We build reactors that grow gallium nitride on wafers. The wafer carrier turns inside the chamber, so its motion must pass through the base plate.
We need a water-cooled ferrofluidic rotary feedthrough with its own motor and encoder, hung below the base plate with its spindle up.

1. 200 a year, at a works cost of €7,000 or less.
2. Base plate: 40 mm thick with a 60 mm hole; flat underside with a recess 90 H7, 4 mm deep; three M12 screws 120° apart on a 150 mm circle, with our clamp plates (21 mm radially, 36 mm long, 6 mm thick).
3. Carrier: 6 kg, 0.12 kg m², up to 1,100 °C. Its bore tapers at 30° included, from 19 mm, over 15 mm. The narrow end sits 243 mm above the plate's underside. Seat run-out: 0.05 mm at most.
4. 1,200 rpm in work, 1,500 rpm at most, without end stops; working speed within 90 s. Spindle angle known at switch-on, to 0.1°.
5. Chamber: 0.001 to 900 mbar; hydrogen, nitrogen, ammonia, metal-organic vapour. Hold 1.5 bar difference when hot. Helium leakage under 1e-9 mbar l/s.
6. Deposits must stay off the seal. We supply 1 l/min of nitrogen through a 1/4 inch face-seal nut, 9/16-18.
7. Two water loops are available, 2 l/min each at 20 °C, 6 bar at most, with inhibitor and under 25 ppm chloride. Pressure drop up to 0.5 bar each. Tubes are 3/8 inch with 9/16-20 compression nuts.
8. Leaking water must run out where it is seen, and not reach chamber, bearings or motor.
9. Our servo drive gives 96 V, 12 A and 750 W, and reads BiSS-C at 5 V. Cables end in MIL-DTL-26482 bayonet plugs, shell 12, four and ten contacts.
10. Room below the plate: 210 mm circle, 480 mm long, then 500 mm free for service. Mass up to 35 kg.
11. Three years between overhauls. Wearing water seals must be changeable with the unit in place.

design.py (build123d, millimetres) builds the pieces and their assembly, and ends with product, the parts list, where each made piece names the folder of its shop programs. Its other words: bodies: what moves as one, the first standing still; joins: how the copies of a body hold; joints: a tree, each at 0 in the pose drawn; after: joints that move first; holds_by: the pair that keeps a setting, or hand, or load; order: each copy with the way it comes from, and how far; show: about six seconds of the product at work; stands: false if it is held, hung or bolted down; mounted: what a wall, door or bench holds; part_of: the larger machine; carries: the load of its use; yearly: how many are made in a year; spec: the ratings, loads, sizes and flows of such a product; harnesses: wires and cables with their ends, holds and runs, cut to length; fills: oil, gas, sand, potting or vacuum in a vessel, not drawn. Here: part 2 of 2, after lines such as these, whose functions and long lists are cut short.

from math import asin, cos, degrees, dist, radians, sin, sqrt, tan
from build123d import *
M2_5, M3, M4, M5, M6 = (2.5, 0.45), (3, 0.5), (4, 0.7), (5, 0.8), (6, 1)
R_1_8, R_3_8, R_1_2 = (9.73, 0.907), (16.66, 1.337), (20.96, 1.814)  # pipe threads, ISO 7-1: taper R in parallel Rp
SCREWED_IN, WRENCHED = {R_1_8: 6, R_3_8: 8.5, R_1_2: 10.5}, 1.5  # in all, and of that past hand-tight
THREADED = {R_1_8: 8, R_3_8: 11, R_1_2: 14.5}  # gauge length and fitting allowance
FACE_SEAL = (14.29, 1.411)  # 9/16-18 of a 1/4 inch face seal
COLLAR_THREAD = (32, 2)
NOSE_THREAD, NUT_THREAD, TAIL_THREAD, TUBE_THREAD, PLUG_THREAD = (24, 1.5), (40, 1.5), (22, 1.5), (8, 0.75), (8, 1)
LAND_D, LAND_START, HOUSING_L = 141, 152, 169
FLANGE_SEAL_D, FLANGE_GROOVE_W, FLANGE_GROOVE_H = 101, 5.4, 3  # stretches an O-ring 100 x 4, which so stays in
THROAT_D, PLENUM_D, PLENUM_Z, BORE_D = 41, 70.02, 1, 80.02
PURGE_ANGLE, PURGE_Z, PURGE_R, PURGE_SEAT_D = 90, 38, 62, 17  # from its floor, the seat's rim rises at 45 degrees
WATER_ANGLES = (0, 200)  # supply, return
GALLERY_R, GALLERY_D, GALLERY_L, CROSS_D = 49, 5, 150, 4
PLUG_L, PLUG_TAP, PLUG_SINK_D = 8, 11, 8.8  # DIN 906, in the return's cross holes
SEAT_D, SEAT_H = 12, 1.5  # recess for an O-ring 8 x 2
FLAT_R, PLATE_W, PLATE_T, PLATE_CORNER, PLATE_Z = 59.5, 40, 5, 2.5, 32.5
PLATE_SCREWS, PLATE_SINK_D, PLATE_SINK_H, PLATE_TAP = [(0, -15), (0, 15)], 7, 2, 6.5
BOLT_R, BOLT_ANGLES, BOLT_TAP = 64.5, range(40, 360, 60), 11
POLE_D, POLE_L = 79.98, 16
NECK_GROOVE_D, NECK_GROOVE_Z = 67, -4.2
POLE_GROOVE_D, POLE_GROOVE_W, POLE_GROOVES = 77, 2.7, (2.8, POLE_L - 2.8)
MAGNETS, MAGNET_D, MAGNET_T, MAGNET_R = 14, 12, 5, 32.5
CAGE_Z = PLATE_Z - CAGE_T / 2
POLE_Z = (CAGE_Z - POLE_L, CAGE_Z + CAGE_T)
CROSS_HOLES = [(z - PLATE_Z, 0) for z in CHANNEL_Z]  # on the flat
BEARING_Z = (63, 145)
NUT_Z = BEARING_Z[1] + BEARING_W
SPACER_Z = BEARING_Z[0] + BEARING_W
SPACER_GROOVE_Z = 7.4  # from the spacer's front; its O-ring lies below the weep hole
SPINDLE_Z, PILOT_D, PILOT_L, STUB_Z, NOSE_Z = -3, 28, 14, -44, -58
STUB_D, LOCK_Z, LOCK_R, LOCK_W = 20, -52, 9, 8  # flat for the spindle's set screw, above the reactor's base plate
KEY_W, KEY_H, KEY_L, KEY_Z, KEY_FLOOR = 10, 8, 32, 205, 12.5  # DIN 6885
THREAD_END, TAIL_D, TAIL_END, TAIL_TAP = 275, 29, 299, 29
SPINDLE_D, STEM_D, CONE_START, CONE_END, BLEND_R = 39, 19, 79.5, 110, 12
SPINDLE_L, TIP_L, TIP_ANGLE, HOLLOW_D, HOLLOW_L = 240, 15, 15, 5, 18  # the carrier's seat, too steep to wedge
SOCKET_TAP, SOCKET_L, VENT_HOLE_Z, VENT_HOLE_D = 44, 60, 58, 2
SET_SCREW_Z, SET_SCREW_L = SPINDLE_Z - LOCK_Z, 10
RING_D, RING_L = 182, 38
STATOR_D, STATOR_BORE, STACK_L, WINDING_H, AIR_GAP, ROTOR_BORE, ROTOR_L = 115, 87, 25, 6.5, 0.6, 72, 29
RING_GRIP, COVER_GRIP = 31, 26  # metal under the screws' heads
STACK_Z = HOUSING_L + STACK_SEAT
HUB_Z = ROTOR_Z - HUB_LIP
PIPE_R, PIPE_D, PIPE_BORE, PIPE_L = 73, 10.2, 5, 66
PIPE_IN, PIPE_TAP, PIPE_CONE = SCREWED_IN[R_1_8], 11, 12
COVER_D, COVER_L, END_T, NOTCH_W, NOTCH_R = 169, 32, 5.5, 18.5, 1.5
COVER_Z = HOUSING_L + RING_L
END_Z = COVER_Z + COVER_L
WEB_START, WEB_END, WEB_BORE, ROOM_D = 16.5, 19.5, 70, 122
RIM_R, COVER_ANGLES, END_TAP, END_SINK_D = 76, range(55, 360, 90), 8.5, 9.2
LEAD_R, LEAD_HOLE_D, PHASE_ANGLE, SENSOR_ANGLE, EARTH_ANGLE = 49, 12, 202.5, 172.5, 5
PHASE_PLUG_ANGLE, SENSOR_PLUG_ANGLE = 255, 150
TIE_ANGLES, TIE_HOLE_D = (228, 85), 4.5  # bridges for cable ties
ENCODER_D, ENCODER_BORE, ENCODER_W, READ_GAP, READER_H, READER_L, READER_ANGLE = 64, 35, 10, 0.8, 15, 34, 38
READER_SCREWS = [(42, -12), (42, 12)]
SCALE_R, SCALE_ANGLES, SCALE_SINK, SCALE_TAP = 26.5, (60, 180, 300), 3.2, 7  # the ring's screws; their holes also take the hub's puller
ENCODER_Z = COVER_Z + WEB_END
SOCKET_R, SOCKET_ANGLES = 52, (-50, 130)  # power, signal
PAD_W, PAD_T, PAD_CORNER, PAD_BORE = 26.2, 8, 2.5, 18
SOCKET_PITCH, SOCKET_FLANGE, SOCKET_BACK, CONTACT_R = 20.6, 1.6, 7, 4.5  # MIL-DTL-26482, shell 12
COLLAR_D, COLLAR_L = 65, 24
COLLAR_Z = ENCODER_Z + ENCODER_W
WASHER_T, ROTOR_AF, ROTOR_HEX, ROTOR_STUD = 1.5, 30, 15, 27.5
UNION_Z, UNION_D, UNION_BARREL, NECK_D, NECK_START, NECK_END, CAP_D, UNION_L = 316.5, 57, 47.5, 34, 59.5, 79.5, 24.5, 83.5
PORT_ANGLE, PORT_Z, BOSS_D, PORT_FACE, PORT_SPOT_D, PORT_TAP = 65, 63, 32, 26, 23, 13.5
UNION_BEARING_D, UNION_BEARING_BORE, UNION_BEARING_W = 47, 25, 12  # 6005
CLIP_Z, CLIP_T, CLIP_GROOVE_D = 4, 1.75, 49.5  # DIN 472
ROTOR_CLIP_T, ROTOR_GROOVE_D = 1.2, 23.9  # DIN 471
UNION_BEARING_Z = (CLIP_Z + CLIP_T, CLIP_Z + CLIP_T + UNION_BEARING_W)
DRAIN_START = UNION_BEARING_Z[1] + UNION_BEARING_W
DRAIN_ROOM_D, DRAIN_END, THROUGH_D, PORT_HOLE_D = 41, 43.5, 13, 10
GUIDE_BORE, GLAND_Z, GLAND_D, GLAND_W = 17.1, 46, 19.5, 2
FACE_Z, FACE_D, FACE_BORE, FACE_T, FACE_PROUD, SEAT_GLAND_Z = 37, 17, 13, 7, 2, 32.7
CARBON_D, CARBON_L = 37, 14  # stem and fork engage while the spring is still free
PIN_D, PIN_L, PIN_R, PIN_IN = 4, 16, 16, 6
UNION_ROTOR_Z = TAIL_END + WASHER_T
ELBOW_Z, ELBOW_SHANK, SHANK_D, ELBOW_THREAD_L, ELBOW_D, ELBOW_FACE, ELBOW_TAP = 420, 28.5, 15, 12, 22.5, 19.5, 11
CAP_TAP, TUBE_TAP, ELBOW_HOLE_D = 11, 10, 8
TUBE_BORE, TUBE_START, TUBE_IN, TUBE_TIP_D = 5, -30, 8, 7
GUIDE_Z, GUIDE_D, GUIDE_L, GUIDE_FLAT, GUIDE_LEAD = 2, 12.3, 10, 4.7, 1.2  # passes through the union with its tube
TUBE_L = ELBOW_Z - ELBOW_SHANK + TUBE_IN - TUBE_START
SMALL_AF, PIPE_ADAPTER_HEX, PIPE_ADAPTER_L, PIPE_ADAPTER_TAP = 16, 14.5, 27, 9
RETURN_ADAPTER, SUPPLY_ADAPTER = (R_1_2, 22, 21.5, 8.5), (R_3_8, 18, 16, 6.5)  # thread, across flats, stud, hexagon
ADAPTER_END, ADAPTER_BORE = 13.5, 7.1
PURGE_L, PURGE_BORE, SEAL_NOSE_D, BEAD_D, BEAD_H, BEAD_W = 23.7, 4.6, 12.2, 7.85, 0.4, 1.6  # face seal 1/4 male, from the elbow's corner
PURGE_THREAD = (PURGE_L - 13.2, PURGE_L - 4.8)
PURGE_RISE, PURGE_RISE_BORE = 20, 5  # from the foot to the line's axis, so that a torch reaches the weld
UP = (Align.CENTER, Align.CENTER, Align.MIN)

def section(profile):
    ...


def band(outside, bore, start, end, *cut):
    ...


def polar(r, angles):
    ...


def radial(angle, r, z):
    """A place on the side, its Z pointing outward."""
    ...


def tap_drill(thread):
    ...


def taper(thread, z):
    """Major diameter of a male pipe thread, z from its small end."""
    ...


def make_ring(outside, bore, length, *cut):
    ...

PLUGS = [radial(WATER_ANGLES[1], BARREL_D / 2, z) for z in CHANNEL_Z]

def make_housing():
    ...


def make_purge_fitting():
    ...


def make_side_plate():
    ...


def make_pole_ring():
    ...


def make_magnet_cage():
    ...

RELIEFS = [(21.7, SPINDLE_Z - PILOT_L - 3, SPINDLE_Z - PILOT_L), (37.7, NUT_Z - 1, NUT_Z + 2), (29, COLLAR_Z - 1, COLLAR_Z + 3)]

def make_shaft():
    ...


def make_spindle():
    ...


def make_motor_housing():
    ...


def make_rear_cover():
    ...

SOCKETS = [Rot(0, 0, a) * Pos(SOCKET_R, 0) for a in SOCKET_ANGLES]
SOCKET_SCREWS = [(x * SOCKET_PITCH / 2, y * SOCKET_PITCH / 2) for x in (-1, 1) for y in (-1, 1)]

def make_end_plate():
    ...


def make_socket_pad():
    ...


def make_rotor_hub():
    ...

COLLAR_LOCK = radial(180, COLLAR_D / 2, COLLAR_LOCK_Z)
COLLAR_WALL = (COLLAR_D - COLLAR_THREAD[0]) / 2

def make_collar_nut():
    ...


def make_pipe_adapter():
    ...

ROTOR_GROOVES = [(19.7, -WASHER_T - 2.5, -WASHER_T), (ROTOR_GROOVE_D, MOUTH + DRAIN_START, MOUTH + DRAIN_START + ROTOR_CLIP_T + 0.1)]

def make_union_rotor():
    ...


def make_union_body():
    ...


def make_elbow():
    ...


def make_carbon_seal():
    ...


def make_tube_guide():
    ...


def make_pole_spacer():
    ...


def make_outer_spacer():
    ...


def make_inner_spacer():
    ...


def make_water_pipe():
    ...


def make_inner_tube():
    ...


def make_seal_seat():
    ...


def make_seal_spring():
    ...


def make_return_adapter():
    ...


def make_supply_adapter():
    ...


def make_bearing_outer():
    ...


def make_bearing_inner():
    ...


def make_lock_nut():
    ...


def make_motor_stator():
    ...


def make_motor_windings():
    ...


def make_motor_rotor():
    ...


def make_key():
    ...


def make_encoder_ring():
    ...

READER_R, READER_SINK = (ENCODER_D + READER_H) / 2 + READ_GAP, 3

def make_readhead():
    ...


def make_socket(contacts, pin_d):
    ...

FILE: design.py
def make_bore_circlip():
    outer, width, lug, eye, gap = CLIP_GROOVE_D / 2, 4.4, 6.4, 2.5, 7.3
    reach = outer - lug + eye
    turn = degrees(asin((gap / 2 + eye) / reach))
    with BuildPart() as clip:
        with BuildSketch() as flat:
            Circle(outer + width)
            with Locations((0, -0.2 * width)):
                Circle(outer - 0.8 * width, mode=Mode.SUBTRACT)
            with Locations(Rot(0, 0, turn) * Pos(-gap / 4, -outer)):
                Rectangle(2 * eye + gap / 2, 2 * lug)
            mirror(about=Plane.YZ)
            Circle(outer, mode=Mode.INTERSECT)
            Rectangle(gap, 2 * outer, align=(Align.CENTER, Align.MAX), mode=Mode.SUBTRACT)
            fillet(flat.vertices(), 0.2 * width)
            with Locations(*polar(reach, (-90 - turn, -90 + turn))):
                Circle(eye / 2, mode=Mode.SUBTRACT)
        extrude(amount=CLIP_T)
    return clip.part


def make_shaft_circlip():
    inner, width, lug, eye, gap = ROTOR_GROOVE_D / 2, 3, 4.4, 2, 4.2
    across, reach = gap / 2 + eye, inner + lug - eye
    turn = degrees(asin(across / reach))
    with BuildPart() as clip:
        with BuildSketch() as flat:
            with Locations((0, 0.2 * width)):
                Circle(inner + 0.8 * width)
            with Locations((-across, -0.6 * inner), (across, -0.6 * inner)):
                Rectangle(2 * eye, inner + lug, align=(Align.CENTER, Align.MAX))
            Circle(inner + lug, mode=Mode.INTERSECT)
            Circle(inner, mode=Mode.SUBTRACT)
            Rectangle(gap, inner + 2 * lug, align=(Align.CENTER, Align.MAX), mode=Mode.SUBTRACT)
            fillet(flat.vertices(), 0.15 * width)
            with Locations(*polar(reach, (-90 - turn, -90 + turn))):
                Circle(eye / 2, mode=Mode.SUBTRACT)
        extrude(amount=ROTOR_CLIP_T)
    return clip.part


def make_o_ring(bore, cord):
    with BuildPart() as ring:
        Torus((bore + cord) / 2, cord / 2)
    return ring.part


def make_screw(d, length, head, key):
    """A screw with a hexagon socket; head is its profile above the shank."""
    top = head[-1][1]
    with BuildPart() as screw:
        revolve(section([(0, -length), (d, -length, 0.12 * d), *head, (0, top)]))
        with BuildSketch(Plane.XY.offset(top)):
            RegularPolygon(key / 2, 6, major_radius=False)
        extrude(amount=-0.5 * d, mode=Mode.SUBTRACT)
    return screw.part


def make_cap_screw(d, length):
    head, key = {2.5: (4.5, 2), 3: (5.5, 2.5), 5: (8.5, 4)}[d]  # ISO 4762
    return make_screw(d, length, [(d, 0), (head, 0), (head, d, 0.1 * d)], key)


def make_collar_screw():
    with BuildPart() as screw:
        add(Pos(0, 0, 16) * make_set_screw(6, 14.6))
        Cylinder(1.45, 1.4, align=UP)
    return screw.part


def make_set_screw(d, length):
    return make_screw(d, length, [(d, 0, 0.1 * d)], d / 2)


def make_pin(d, length):
    with BuildPart() as pin:
        Cylinder(d / 2, length, align=UP)
        chamfer(pin.edges().filter_by(GeomType.CIRCLE), 0.2)
    return pin.part


def make_tape(thread, length):
    """The wrap outside its port; the rest lies crushed in the thread."""
    small, large = (taper(thread, SCREWED_IN[thread] + z) for z in (0, length))
    with BuildPart() as tape:
        revolve(section([(small, 0), (small + 0.6, 0), (large + 0.6, length), (large, length)]))
    return tape.part


def make_grommet():
    with BuildPart() as grommet:
        revolve(section(band(LEAD_HOLE_D + 4, 8, WEB_START - 2, WEB_END + 2)))
        fillet(grommet.edges().filter_by(GeomType.CIRCLE), 0.6)
        revolve(section(band(LEAD_HOLE_D + 5, LEAD_HOLE_D, WEB_START, WEB_END)), mode=Mode.SUBTRACT)
    return grommet.part


UNIT = Pos(0, 0, RING_D / 2) * Rot(45, 0, 0) * Plane((0, 0, 0), x_dir=(0, 0, 1), z_dir=(1, 0, 0)).location
FLIP = Rot(0, 180, 0)


def at(z, angle=0, r=0):
    return UNIT * Rot(0, 0, angle) * Pos(r, 0, z)


def point(place, *local):
    return [round(v, 3) for v in (place * Pos(*local) if local else place).position]


def way(place, local=(0, 0, 1)):
    return [round(v, 5) for v in (place * Pos(local)).position - place.position]


FLAT = UNIT * radial(0, FLAT_R, PLATE_Z)
POLES = [at(POLE_Z[0]), at(POLE_Z[1] + POLE_L) * FLIP]
PURGE = at(PURGE_Z, PURGE_ANGLE, PURGE_R + PURGE_RISE)  # the line leaves downward
BEARINGS = [at(SPACER_Z) * FLIP, at(BEARING_Z[1])]  # a matched, sealed pair with P5 run-out, back to back with light preload
PIPES = [at(COVER_Z - PIPE_IN, a, PIPE_R) for a in WATER_ANGLES]
PIPE_ENDS = [p * Pos(0, 0, PIPE_L - PIPE_IN) for p in PIPES]
PADS = [at(END_Z + END_T) * p for p in SOCKETS]
READER = at(ENCODER_Z, READER_ANGLE)
EARTH = at(ENCODER_Z, EARTH_ANGLE, LEAD_R)
UNION = at(UNION_Z, PORT_ANGLE)
RETURN_PORT = UNION * radial(0, PORT_FACE, PORT_Z)
SUPPLY_PORT = UNIT * radial(PORT_ANGLE, ELBOW_FACE, ELBOW_Z)

if __name__ == "__main__":
    pole, magnet, pad = make_pole_ring(), make_pin(MAGNET_D, MAGNET_T), make_socket_pad()
    pole_seal, water_seal = make_o_ring(POLE_GROOVE_D, 2), make_o_ring(8, 2)
    bearing_outer, bearing_inner = make_bearing_outer(), make_bearing_inner()
    union_outer, union_inner = make_ring(UNION_BEARING_D, 32.5, UNION_BEARING_W, 0.3), make_ring(32, UNION_BEARING_BORE, UNION_BEARING_W, 0.3)
    end_screw = make_screw(4, 12, [(4, -2.48), (8.96, 0)], 2.5)
    assembly = Compound(children=[
        at(0) * make_housing(),  # Housing-1
        at(FLANGE_GROOVE_H - 2) * make_o_ring(100, 4),  # Flange O-ring-1
        PURGE * make_purge_fitting(),  # Purge fitting-1
        FLAT * make_side_plate(),  # Side plate-1
        *[FLAT * Pos(x, y, SEAT_H / 2) * water_seal for x, y in CROSS_HOLES],  # Plate O-ring
        *[FLAT * Pos(x, y, PLATE_T - PLATE_SINK_H) * make_cap_screw(3, 8) for x, y in PLATE_SCREWS],  # Plate screw
        *[UNIT * p * Pos(0, 0, -0.5) * make_set_screw(PLUG_THREAD[0], PLUG_L) for p in PLUGS],  # Water plug
        *[p * pole for p in POLES],  # Pole ring
        POLES[0] * Pos(0, 0, NECK_GROOVE_Z) * make_o_ring(NECK_GROOVE_D, 2),  # Vacuum O-ring-1
        *[at(z + groove) * pole_seal for z in POLE_Z for groove in POLE_GROOVES],  # Pole O-ring
        at(CAGE_Z) * make_magnet_cage(),  # Magnet cage-1
        *[at(CAGE_Z, 360 * k / MAGNETS, MAGNET_R) * magnet for k in range(MAGNETS)],  # Magnet
        at(POLE_Z[1] + POLE_L) * make_pole_spacer(),  # Pole spacer-1
        at(POLE_Z[1] + POLE_L + SPACER_GROOVE_Z) * pole_seal,  # Spacer O-ring-1
        at(0) * make_shaft(),  # Shaft-1
        *[p * bearing_outer for p in BEARINGS],  # Bearing outer ring
        *[p * bearing_inner for p in BEARINGS],  # Bearing inner ring
        at(SPACER_Z) * make_outer_spacer(),  # Outer spacer-1
        at(SPACER_Z) * make_inner_spacer(),  # Inner spacer-1
        at(NUT_Z) * make_lock_nut(),  # Lock nut-1
        at(SPINDLE_Z) * FLIP * make_spindle(),  # Spindle-1
        UNIT * radial(180, LOCK_R + SET_SCREW_L, LOCK_Z) * make_set_screw(M6[0], SET_SCREW_L),  # Set screw-1
        at(HOUSING_L) * make_motor_housing(),  # Motor housing-1
        *[at(HOUSING_L - SEAT_H / 2, a, GALLERY_R) * water_seal for a in WATER_ANGLES],  # Gallery O-ring
        *[at(HOUSING_L + RING_GRIP, a, BOLT_R) * make_cap_screw(5, 40) for a in BOLT_ANGLES],  # Housing screw
        at(STACK_Z) * make_motor_stator(),  # Motor stator-1
        at(STACK_Z) * make_motor_windings(),  # Motor windings-1
        at(STACK_Z) * make_motor_rotor(),  # Motor rotor-1
        at(HUB_Z) * make_rotor_hub(),  # Rotor hub-1
        UNIT * radial(0, KEY_FLOOR, KEY_Z) * make_key(),  # Key-1
        at(COVER_Z) * make_rear_cover(),  # Rear cover-1
        *[at(COVER_Z, a, LEAD_R) * make_grommet() for a in (PHASE_ANGLE, SENSOR_ANGLE)],  # Grommet
        *[at(COVER_Z + COVER_GRIP, a, RIM_R) * make_cap_screw(5, 35) for a in COVER_ANGLES],  # Cover screw
        at(ENCODER_Z) * make_encoder_ring(),  # Encoder ring-1
        *[at(COLLAR_Z - SCALE_SINK, a, SCALE_R) * make_cap_screw(3, 12) for a in SCALE_ANGLES],  # Encoder screw
        READER * make_readhead(),  # Readhead-1
        *[READER * Pos(x, y, ENCODER_W - READER_SINK) * make_cap_screw(3, 10) for x, y in READER_SCREWS],  # Readhead screw
        EARTH * Pos(0, 0, 0.8) * make_cap_screw(3, 4),  # Earth screw-1
        at(END_Z) * make_end_plate(),  # End plate-1
        *[at(END_Z + END_T - 0.12, a, RIM_R) * end_screw for a in BOLT_ANGLES],  # End screw
        *[p * pad for p in PADS],  # Socket pad
        PADS[0] * Pos(0, 0, PAD_T) * make_socket(4, 1.6),  # Power socket-1
        PADS[1] * Pos(0, 0, PAD_T) * make_socket(10, 1),  # Signal socket-1
        *[p * Pos(x, y, PAD_T + SOCKET_FLANGE) * make_cap_screw(2.5, 14) for p in PADS for x, y in SOCKET_SCREWS],  # Socket screw
        at(COLLAR_Z) * make_collar_nut(),  # Collar nut-1
        at(COLLAR_Z) * COLLAR_LOCK * Pos(0, 0, -COLLAR_WALL) * make_collar_screw(),  # Collar screw-1
        *[p * make_water_pipe() for p in PIPES],  # Water pipe
        *[p * FLIP * make_tape(R_1_8, 7.5) for p in PIPE_ENDS],  # Pipe tape
        *[p * Rot(0, 0, 36) * make_pipe_adapter() for p in PIPE_ENDS],  # Pipe adapter
        at(TAIL_END) * make_ring(27, 22.2, WASHER_T),  # Copper ring-1
        at(UNION_ROTOR_Z, 25) * make_union_rotor(),  # Union rotor-1
        UNION * make_union_body(),  # Union body-1
        *[UNION * Pos(0, 0, z) * union_outer for z in UNION_BEARING_Z],  # Union bearing outer ring
        *[UNION * Pos(0, 0, z) * union_inner for z in UNION_BEARING_Z],  # Union bearing inner ring
        UNION * Pos(0, 0, CLIP_Z) * make_bore_circlip(),  # Bore circlip-1
        UNION * Pos(0, 0, DRAIN_START) * make_shaft_circlip(),  # Shaft circlip-1
        UNION * Pos(0, 0, FACE_Z - FACE_T) * make_seal_seat(),  # Seal seat-1
        UNION * Pos(0, 0, FACE_Z) * make_carbon_seal(),  # Carbon seal-1
        *[UNION * Pos(0, 0, z) * make_o_ring(FACE_D, 1.5) for z in (GLAND_Z, SEAT_GLAND_Z)],  # Union O-ring
        UNION * Pos(0, 0, FACE_Z + CARBON_L) * make_seal_spring(),  # Seal spring-1
        UNION * Pos(-PIN_R, 0, DRAIN_END + PIN_IN - PIN_L) * make_pin(PIN_D, PIN_L),  # Seal pin-1
        at(ELBOW_Z, PORT_ANGLE) * make_elbow(),  # Elbow-1
        UNION * Pos(0, 0, UNION_L) * make_tape(R_3_8, 3.5),  # Elbow tape-1
        at(TUBE_START) * make_inner_tube(),  # Inner tube-1
        at(TUBE_START + GUIDE_Z) * make_tube_guide(),  # Tube guide-1
        RETURN_PORT * Pos(0, 0, -SCREWED_IN[R_1_2]) * Rot(0, 0, 5) * make_return_adapter(),  # Return adapter-1
        RETURN_PORT * make_tape(R_1_2, RETURN_ADAPTER[2] - SCREWED_IN[R_1_2]),  # Return tape-1
        SUPPLY_PORT * Pos(0, 0, -SCREWED_IN[R_3_8]) * Rot(0, 0, 5) * make_supply_adapter(),  # Supply adapter-1
        SUPPLY_PORT * make_tape(R_3_8, SUPPLY_ADAPTER[2] - SCREWED_IN[R_3_8]),  # Supply tape-1
    ])


def made(name, material, finish="polished stainless steel", **more):
    return {name: {"folder": name.lower().replace(" ", "_"), "material": material, "finish": finish, **more}}


def bought(name, sold_as, material=None, finish=None, grams=None, **more):
    entry = {"bought": sold_as, "material": material, "finish": finish, "grams": grams, **more}
    return {name: {key: value for key, value in entry.items() if value}}


def thread(size, male, start, end, place=Location()):
    return {"male": male, "d": size[0], "pitch": size[1], "from": point(place, 0, 0, start), "to": point(place, 0, 0, end)}


def copies(name, last, first=1):
    return [f"{name}-{k}" for k in range(first, last + 1)]


REAR, FRONT = [1, 0, 0], [-1, 0, 0]


def put(*names, side=REAR, travel=60):
    return {"put": list(names), "from": side, "travel": travel}


def wound(*names):
    return {"put": list(names), "in_place": "wound"}


def winding_leads(angle, pitch):
    place = at(STACK_Z + STACK_L + WINDING_H, angle, LEAD_R)
    return {"on": "Motor windings-1", "by": "lead", "at": point(place), "out": REAR, "row": way(place, (1, 0, 0)), "pitch": pitch}


def solder_cups(socket, pad, contacts, used):
    back = pad * Pos(0, 0, PAD_T - SOCKET_BACK)
    cups = polar(CONTACT_R, range(0, 360, 360 // contacts))
    return {"on": socket, "by": "solder", "at": point(back), "out": FRONT, "fitted_in_place": True,
            "pins": {name: point(back, *cup) for name, cup in zip("ABCDEFGHJK", cups) if name in used}}


def cable_tie(angle):
    place = at(ENCODER_Z + 2.4, angle, LEAD_R)
    return {"tie": "Rear cover-1", "at": point(place), "along": way(place, (0, 1, 0))}


def inline_plug(kind, angle, side, mate):
    """One half of a pair that lies on the wire room's floor."""
    place = at(ENCODER_Z + 3, angle, LEAD_R)
    return {"on": "Rear cover-1", "by": kind, "at": point(place), "out": way(place, (0, side, 0)), "row": way(place, (1, 0, 0)),
            "mates": mate, "fitted_in_place": True}


def wires(rows, start, end, pins="123456"):
    return [[net, f"{start}.{k + 1}", f"{end}.{pins[k]}", f"{wire} PTFE", amps] for k, (net, wire, amps) in enumerate(rows)]


PHASE_WIRES = [(net, f"AWG16 {colour}", 10.1) for net, colour in zip("UVW", ("red", "white", "black"))]
ENCODER_WIRES = [("+5V", "AWG26 brown", 0.25), ("0V", "AWG26 white", 0.25), ("MA+", "AWG26 violet", 0.02),
                 ("MA-", "AWG26 yellow", 0.02), ("SLO+", "AWG26 grey", 0.02), ("SLO-", "AWG26 pink", 0.02)]
SENSOR_WIRES = [("NTC1", "AWG26 blue", 0.01), ("NTC2", "AWG26 orange", 0.01)]
S304, S316, S316L, STEEL = "stainless steel 304", "stainless steel 316", "stainless steel 316L", "stainless steel"
BEARING = "angular contact bearing 7208-2RZ, 40 x 80 x 18, 40 deg, sealed on both sides", "bearing steel 100Cr6", "ground steel"
MOTOR = "frameless torque motor 115 x 25, bore 72, 4.3 N m, 96 V winding, 10.1 A, 1700 rpm"  # 1.5 times the turns of the 48 V winding
SOCKET = "zinc-nickel-plated aluminium", "#4b4f3a paint", 14  # the RoHS shell, with an olive trivalent passivation
TAPE = "PTFE thread seal tape", "PTFE", "white plastic", 0.2
FKM = "rubber FKM", "black rubber"
FFKM = "rubber FFKM", "black rubber"  # bears ammonia
RETURN_MOUTH, SUPPLY_MOUTH = [stud - SCREWED_IN[size] + head + ADAPTER_END for size, _, stud, head in (RETURN_ADAPTER, SUPPLY_ADAPTER)]

product = {
    "name": "Water-cooled ferrofluid rotary feedthrough",
    "yearly": 200,
    "part_of": "MOCVD reactor",
    "stands": False,
    "mounted": ["Housing-1"],  # against the reactor's base plate
    "pieces": {
        **made("Housing", S316L),
        **made("Purge fitting", "stainless steel 316LN", threads=[thread(FACE_SEAL, True, *PURGE_THREAD)]),
        **made("Side plate", S304),
        **made("Pole ring", "stainless steel 430", "ground steel"),
        **made("Magnet cage", "aluminium 6061-T6", "aluminium"),
        **made("Pole spacer", S304, STEEL),
        **made("Outer spacer", S304, STEEL),
        **made("Inner spacer", S304, STEEL),
        **made("Shaft", "stainless steel 17-4PH", STEEL, threads=[
            thread(NOSE_THREAD, True, STUB_Z, RELIEFS[0][1]), thread(NUT_THREAD, True, RELIEFS[1][2], HUB_Z),
            thread(COLLAR_THREAD, True, RELIEFS[2][2], THREAD_END), thread(TAIL_THREAD, False, TAIL_END - TAIL_TAP, TAIL_END)]),
        **made("Spindle", "molybdenum", "#6f6d60 matt metal", threads=[
            thread(NOSE_THREAD, False, PILOT_L + 1, SOCKET_TAP), thread(M6, False, tap_drill(NOSE_THREAD) / 2, SPINDLE_D / 2, radial(0, 0, SET_SCREW_Z))]),
        **made("Motor housing", S304, threads=[thread(R_1_8, False, RING_L - PIPE_TAP, RING_L, Pos(p)) for p in polar(PIPE_R, WATER_ANGLES)]),
        **made("Rotor hub", S304, STEEL),
        **made("Rear cover", S304),
        **made("End plate", S304),
        **made("Socket pad", S304),
        **made("Collar nut", "brass C360", "brass", threads=[
            thread(COLLAR_THREAD, False, 0, COLLAR_L), thread(M6, False, -COLLAR_WALL, 0, COLLAR_LOCK)]),
        **made("Water pipe", S316, STEEL, threads=[thread(R_1_8, True, z, z + THREADED[R_1_8]) for z in (0, PIPE_L - THREADED[R_1_8])]),
        **made("Pipe adapter", S316, STEEL, threads=[thread(R_1_8, False, 0, PIPE_ADAPTER_TAP)]),
        **made("Union rotor", S304, STEEL, threads=[thread(TAIL_THREAD, True, -ROTOR_STUD, ROTOR_GROOVES[0][1])]),
        **made("Union body", "brass CC754S", "#8a7340 brass", threads=[
            thread(R_3_8, False, UNION_L - CAP_TAP, UNION_L), thread(R_1_2, False, -PORT_TAP, 0, radial(0, PORT_FACE, PORT_Z))]),
        **made("Seal seat", "ceramic SiC", "dark grey ceramic"),
        **made("Carbon seal", "graphite", "black graphite"),  # cut from seal carbon that is sold resin-impregnated and tight
        **made("Seal spring", S304, STEEL),
        **made("Elbow", "brass CC754S", "#8a7340 brass", threads=[
            thread(R_3_8, True, -ELBOW_SHANK, THREADED[R_3_8] - ELBOW_SHANK), thread(TUBE_THREAD, False, -ELBOW_SHANK, TUBE_TAP - ELBOW_SHANK),
            thread(R_3_8, False, -ELBOW_TAP, 0, radial(0, ELBOW_FACE, 0))]),
        **made("Inner tube", S316, STEEL, threads=[thread(TUBE_THREAD, True, TUBE_L - TUBE_TAP, TUBE_L)]),
        **made("Tube guide", "PEEK", "#b9a88a plastic"),
        **made("Return adapter", "brass C360", "brass", threads=[thread(R_1_2, True, 0, THREADED[R_1_2])]),
        **made("Supply adapter", "brass C360", "brass", threads=[thread(R_3_8, True, 0, THREADED[R_3_8])]),
        **bought("Bearing outer ring", *BEARING, 166),
        **bought("Bearing inner ring", *BEARING, 204),
        **bought("Lock nut", "precision lock nut M40 x 1.5, 58 x 14, radial screws", "alloy steel 42CrMo4", "blackened steel", 143,
                 threads=[thread(NUT_THREAD, False, 0, 14)]),
        **bought("Magnet", "MAGNET 12x5", "magnet SmCo", "nickel"),
        **bought("Motor stator", MOTOR, "laminated silicon steel", "steel", 549),
        **bought("Motor windings", MOTOR, "copper, potted", "copper", 370),
        **bought("Motor rotor", MOTOR, "steel ring with neodymium magnets", "nickel", 367),
        **bought("Key", "parallel key DIN6885 A 10 x 8 x 32, steel C45", "steel C45", "steel", 19),
        **bought("Encoder ring", "optical scale ring 64 x 35 x 10, absolute track", S304, STEEL, 175),
        **bought("Readhead", "optical encoder readhead, absolute 18 bit, BiSS-C, 5 V 1.2 W", "aluminium", "black anodised", 18),
        **bought("Power socket", "bayonet receptacle MIL-DTL-26482 12-4, olive zinc-nickel shell, 600 V, 13 A", *SOCKET),
        **bought("Signal socket", "bayonet receptacle MIL-DTL-26482 12-10, olive zinc-nickel shell, 600 V, 7.5 A", *SOCKET),
        **bought("Union bearing outer ring", "BEARING 6005"),
        **bought("Union bearing inner ring", "BEARING 6005"),
        **bought("Bore circlip", "bore circlip DIN 472 47 x 1.75, groove 49.5 x 1.85", "spring steel", "blackened steel", 6.5, flexible=True),
        **bought("Shaft circlip", "shaft circlip DIN 471 25 x 1.2, groove 23.9 x 1.3", "spring steel", "blackened steel", 2, flexible=True),
        **bought("Copper ring", "flat sealing ring DIN 7603 22 x 27 x 1.5, copper, for M22", "copper, annealed", "copper", 2.5),
        **bought("Seal pin", "ISO2338 4x16", S304, STEEL),
        **bought("Flange O-ring", "ORING 100x4", *FFKM),
        **bought("Vacuum O-ring", "ORING 67x2", *FFKM),
        **bought("Pole O-ring", "ORING 77x2", *FKM),
        **bought("Spacer O-ring", "ORING 77x2", *FKM),
        **bought("Plate O-ring", "ORING 8x2", *FKM),
        **bought("Gallery O-ring", "ORING 8x2", *FKM),
        **bought("Union O-ring", "ORING 17x1.5", *FKM),
        **bought("Plate screw", "ISO4762 M3x8", S304, STEEL),
        **bought("Housing screw", "ISO4762 M5x40", S304, STEEL),
        **bought("Cover screw", "ISO4762 M5x35", S304, STEEL),
        **bought("Encoder screw", "ISO4762 M3x12", S304, STEEL),
        **bought("Readhead screw", "ISO4762 M3x10", S304, STEEL),
        **bought("Earth screw", "ISO4762 M3x4", S304, STEEL),
        **bought("Socket screw", "ISO4762 M2.5x14", S304, STEEL),
        **bought("End screw", "ISO10642 M4x12", S304, STEEL),
        **bought("Set screw", "ISO4026 M6x10", S316, STEEL),
        **bought("Water plug", "taper screw plug DIN906 M8x1, stainless steel A4, hexagon socket 4", S316, STEEL, 2.5,
                 threads=[thread(PLUG_THREAD, True, -PLUG_L, 0)]),
        **bought("Collar screw", "set screw with brass tip M6 x 16, socket 3", "steel, 45H", "black steel", 2.4, threads=[thread(M6, True, 1.4, 16)]),
        **bought("Grommet", "silicone grommet for a 12 mm hole, 12 x 8, 3 mm panel", "silicone", "black rubber", 1),
        **bought("Pipe tape", *TAPE),
        **bought("Elbow tape", *TAPE),
        **bought("Return tape", *TAPE),
        **bought("Supply tape", *TAPE),
    },
    "bodies": {
        "frame": ["Housing-1"],
        "rotor": ["Shaft-1", "Spindle-1", "Set screw-1", *copies("Bearing inner ring", 2), "Inner spacer-1", "Lock nut-1", "Key-1",
                  "Rotor hub-1", "Motor rotor-1", "Encoder ring-1", *copies("Encoder screw", 3), "Collar nut-1", "Collar screw-1",
                  "Copper ring-1", "Union rotor-1", *copies("Union bearing inner ring", 2), "Shaft circlip-1", "Seal seat-1", "Union O-ring-2"],
        "union": ["Union body-1", *copies("Union bearing outer ring", 2), "Bore circlip-1", "Carbon seal-1", "Union O-ring-1",
                  "Seal spring-1", "Seal pin-1", "Elbow-1", "Elbow tape-1", "Inner tube-1", "Tube guide-1",
                  "Return adapter-1", "Return tape-1", "Supply adapter-1", "Supply tape-1"],
    },
    "joins": [
        ["Purge fitting-1", "Housing-1", "weld"],  # TIG, right through the foot's rim
        *[[ring, "Shaft-1", "press"] for ring in copies("Bearing inner ring", 2)],
        *[[ring, "Union rotor-1", "press"] for ring in copies("Union bearing inner ring", 2)],
        ["Motor stator-1", "Motor housing-1", "glue"],
        ["Motor rotor-1", "Rotor hub-1", "glue"],
        *[[plug, "Housing-1", "glue"] for plug in copies("Water plug", 2)],  # anaerobic thread sealant
        *[[pipe, "Motor housing-1", "glue"] for pipe in copies("Water pipe", 2)],  # anaerobic thread sealant
        ["Inner tube-1", "Elbow-1", "glue"],  # anaerobic thread sealant
        ["Flange O-ring-1", "Housing-1", "press"],  # only stretched 1% over the groove's inner wall
        ["Seal seat-1", "Union O-ring-2", "press"],  # pushed into the ring, which it squeezes by a sixth
        ["Seal pin-1", "Union body-1", "press"],
        ["Tube guide-1", "Inner tube-1", "press"],  # on a knurl
        # The tape is wound on and clings, with no knot
        ["Pipe tape-1", "Water pipe-1", "tie"],
        ["Pipe tape-2", "Water pipe-2", "tie"],
        ["Elbow tape-1", "Elbow-1", "tie"],
        ["Return tape-1", "Return adapter-1", "tie"],
        ["Supply tape-1", "Supply adapter-1", "tie"],
    ],
    "joints": [
        {"name": "spindle", "type": "hinge", "on": "frame", "moves": "rotor", "at": point(at(SPACER_Z)), "axis": REAR},
        {"name": "swivel", "type": "hinge", "on": "rotor", "moves": "union", "at": point(UNION, 0, 0, UNION_BEARING_Z[1]), "axis": REAR,
         "holds_by": ["Carbon seal-1", "Seal seat-1"]},  # the seal's drag just holds it at rest; in use the hoses do
    ],
    # The field holds the fluid between poles and teeth, where it shuts the gap; there is no vessel
    "fills": [{"in": "Pole ring-1", "of": "ferrofluid oil", "litres": 0.0005}, {"in": "Pole ring-2", "of": "ferrofluid oil", "litres": 0.0005}],
    "carries": [{"on": ["Spindle-1"], "newtons": 60, "way": REAR}],
    "order": [
        {"put": ["Housing-1"]},
        put("Purge fitting-1", side=way(PURGE, (1, 0, 0))),
        {"group": "poles", "steps": [
            {"put": ["Pole ring-1"]}, put("Magnet cage-1"), put(*copies("Magnet", MAGNETS)), put("Pole ring-2"),
            put(*copies("Pole O-ring", 4)), put("Vacuum O-ring-1", side=FRONT)]},
        put("@poles", travel=170),
        {"group": "spacer", "steps": [{"put": ["Pole spacer-1"]}, put("Spacer O-ring-1")]},
        put("@spacer", travel=130),
        {"group": "shaft", "steps": [
            {"put": ["Shaft-1"]},
            put("Bearing inner ring-1", "Bearing outer ring-1", travel=250),
            put("Inner spacer-1", travel=230),
            put("Outer spacer-1", travel=230),
            put("Bearing inner ring-2", "Bearing outer ring-2", travel=170),
            put("Lock nut-1", travel=150)]},
        put("@shaft", travel=220),  # its teeth wet with ferrofluid, its nose led by a sleeve in the throat
        put(*copies("Gallery O-ring", 2)),
        {"group": "stator", "steps": [{"put": ["Motor housing-1"]}, put("Motor stator-1", "Motor windings-1")]},
        put("@stator", travel=150),
        put(*copies("Housing screw", 6)),
        put("Key-1", side=way(FLAT), travel=10),
        {"group": "hub", "steps": [{"put": ["Rotor hub-1"]}, put("Motor rotor-1")]},
        put("@hub", travel=130),
        {"group": "cover", "steps": [{"put": ["Rear cover-1"]}, put(*copies("Grommet", 2))]},
        put("@cover", travel=110),
        put(*copies("Cover screw", 4)),
        put("Encoder ring-1", travel=90),
        put(*copies("Encoder screw", 3)),
        put("Readhead-1"),
        put(*copies("Readhead screw", 2), "Earth screw-1"),
        put("Collar nut-1", travel=80),
        put("Collar screw-1", side=way(UNIT * COLLAR_LOCK)),
        {"group": "lid", "steps": [
            {"put": ["End plate-1"]},
            put(*copies("Socket pad", 2)),
            put("Power socket-1", "Signal socket-1"),  # with their tails, whose plugs pass through pads and plate
            put(*copies("Socket screw", 8))]},
        put("@lid", travel=80),
        put(*copies("End screw", 6)),
        *[put(*names, side=way(FLAT)) for names in (copies("Plate O-ring", 2), ["Side plate-1"], copies("Plate screw", 2))],
        put(*copies("Water plug", 2), side=way(UNIT * PLUGS[0])),
        put(*copies("Water pipe", 2)),
        wound(*copies("Pipe tape", 2)),
        put(*copies("Pipe adapter", 2)),
        {"group": "union rotor", "steps": [
            {"put": ["Union rotor-1"]},
            put("Union O-ring-2"),
            put("Seal seat-1"),
            put("Union bearing inner ring-1", "Union bearing outer ring-1"),
            put("Union bearing inner ring-2", "Union bearing outer ring-2"),
            put("Shaft circlip-1")]},
        {"group": "elbow", "steps": [{"put": ["Elbow-1"]}, wound("Elbow tape-1"), put("Inner tube-1", side=FRONT), put("Tube guide-1", side=FRONT)]},
        {"group": "union", "steps": [
            {"put": ["Union body-1"]},
            *[put(name, side=FRONT, travel=80) for name in ("Seal pin-1", "Union O-ring-1", "Seal spring-1", "Carbon seal-1", "@union rotor", "Bore circlip-1")],
            put("@elbow", travel=440),
            put("Copper ring-1", side=FRONT, travel=340)]},
        put("@union", travel=340),
        {"group": "return", "steps": [{"put": ["Return adapter-1"]}, wound("Return tape-1")]},
        put("@return", side=way(RETURN_PORT)),
        {"group": "supply", "steps": [{"put": ["Supply adapter-1"]}, wound("Supply tape-1")]},
        put("@supply", side=way(SUPPLY_PORT)),
        put("Spindle-1", side=FRONT),
        put("Set screw-1", side=way(UNIT, (-1, 0, 0))),
        put("Flange O-ring-1", side=FRONT, travel=260),
    ],
    "harnesses": [  # all that is soldered to the sockets unplugs, but for the earth wire, which unscrews, so the end plate comes off with them
        {"name": "Motor leads", "after": "Earth screw-1",
         "ends": {"motor": winding_leads(PHASE_ANGLE, 2.2), "plug": inline_plug("MR30", PHASE_PLUG_ANGLE, -1, "Power.plug")},
         "holds": {"tie": cable_tie(TIE_ANGLES[0])},
         "runs": [["motor", 28, "tie", 14, "plug"]],
         "wires": wires(PHASE_WIRES, "motor", "plug")},
        {"name": "Power", "after": "Earth screw-1",
         "ends": {"plug": inline_plug("MR30", PHASE_PLUG_ANGLE, 1, "Motor leads.plug"),
                  "socket": solder_cups("Power socket-1", PADS[0], 4, "ABCD"),
                  "earth": {"on": "Earth screw-1", "by": "ring M3", "at": point(EARTH), "out": way(EARTH, (0, -1, 0)), "row": REAR}},
         "runs": [["plug", 80, point(at(ENCODER_Z + 6, SOCKET_ANGLES[0] + 22, LEAD_R + 5)), "socket"], ["earth", 74, "socket"]],
         "wires": [*wires(PHASE_WIRES, "plug", "socket", "ABC"), ["PE", "earth.1", "socket.D", "AWG16 green-yellow PTFE"]]},
        {"name": "Encoder", "after": "Earth screw-1",
         "ends": {"encoder": {"on": "Readhead-1", "by": "JST GH 6", "at": point(READER, READER_R + 2, READER_L / 2, ENCODER_W / 2),
                              "out": way(READER, (0, 1, 0)), "row": way(READER, (1, 0, 0))},
                  "socket": solder_cups("Signal socket-1", PADS[1], 10, "ABCDEF")},
         "holds": {"tie": cable_tie(TIE_ANGLES[1])},
         "runs": [{"via": ["encoder", 21, "tie", 78, point(at(ENCODER_Z + 6, SOCKET_ANGLES[1] + 15, LEAD_R + 5)), "socket"], "cover": "twisted"}],
         "wires": wires(ENCODER_WIRES, "encoder", "socket", "ABCDEF")},
        {"name": "Thermistor leads", "after": "Earth screw-1",
         "ends": {"thermistor": winding_leads(SENSOR_ANGLE, 1.2), "plug": inline_plug("PicoBlade 2", SENSOR_PLUG_ANGLE, 1, "Thermistor.plug")},
         "runs": [{"via": ["thermistor", 22, "plug"], "cover": "twisted"}],
         "wires": wires(SENSOR_WIRES, "thermistor", "plug")},
        {"name": "Thermistor", "after": "Earth screw-1",
         "ends": {"plug": inline_plug("PicoBlade 2", SENSOR_PLUG_ANGLE, -1, "Thermistor leads.plug"),
                  "socket": solder_cups("Signal socket-1", PADS[1], 10, "HJ")},
         "runs": [{"via": ["plug", 72, "socket"], "cover": "twisted"}],
         "wires": wires(SENSOR_WIRES, "plug", "socket", "HJ")},
    ],
    "show": [{"move": {"spindle": 1440, "swivel": -1440}, "seconds": 6, "steady": True}],
    "spec": {
        "mates": [
            # The reactor's socket screws bear on its curved clamp plates, 21 x 36 x 6, which bridge the slots; 25 N m, about 10 kN each
            ["Housing-1", "reactor flange, register 90, three M12 at 120 degrees on 150", point(at(0)), FRONT],
            ["Spindle-1", "carrier taper 30 degrees", point(at(SPINDLE_Z - SPINDLE_L)), FRONT],
            ["Purge fitting-1", "face seal 1/4 male", point(PURGE, 0, 0, PURGE_L), way(PURGE)],
            *[[adapter, "9/16-20"] for adapter in (*copies("Pipe adapter", 2), "Return adapter-1", "Supply adapter-1")],
        ],
        "vacuum": ["Housing-1", "Purge fitting-1", "Pole ring-1", "Shaft-1", "Spindle-1", "Set screw-1", "Flange O-ring-1", "Vacuum O-ring-1"],
        "meets": ["H2", "N2", "NH3"],
        "mbar": 0.001, "bake_c": 80, "range_c": [15, 80], "bar": 6, "grams": 30000,  # temperatures at the seal; the spindle's tip runs at 1000 C
        "rpm": 1500, "volts": 96, "watts": 750,
        "flows": [  # the water comes from a closed loop, with inhibitor and under 25 ppm of chloride
            {"of": "water", "bar": 6, "bore": 4, "in": point(PIPE_ENDS[0], 0, 0, PIPE_ADAPTER_L - 4), "out": point(PIPE_ENDS[1], 0, 0, PIPE_ADAPTER_L - 4)},
            {"of": "water", "bar": 6, "bore": 4, "in": point(SUPPLY_PORT, 0, 0, SUPPLY_MOUTH - 4), "out": point(RETURN_PORT, 0, 0, RETURN_MOUTH - 4)},
            {"of": "nitrogen", "bore": 2, "in": point(PURGE, 0, 0, PURGE_L - 3), "out": point(at(PLENUM_Z + 4, PURGE_ANGLE, 30))},
        ],
        "loads": [{"joint": "spindle", "newton_metres": 12}, {"in": "Union body-1", "bar": 10}],  # the motor's peak; the union's proof pressure
    },
}
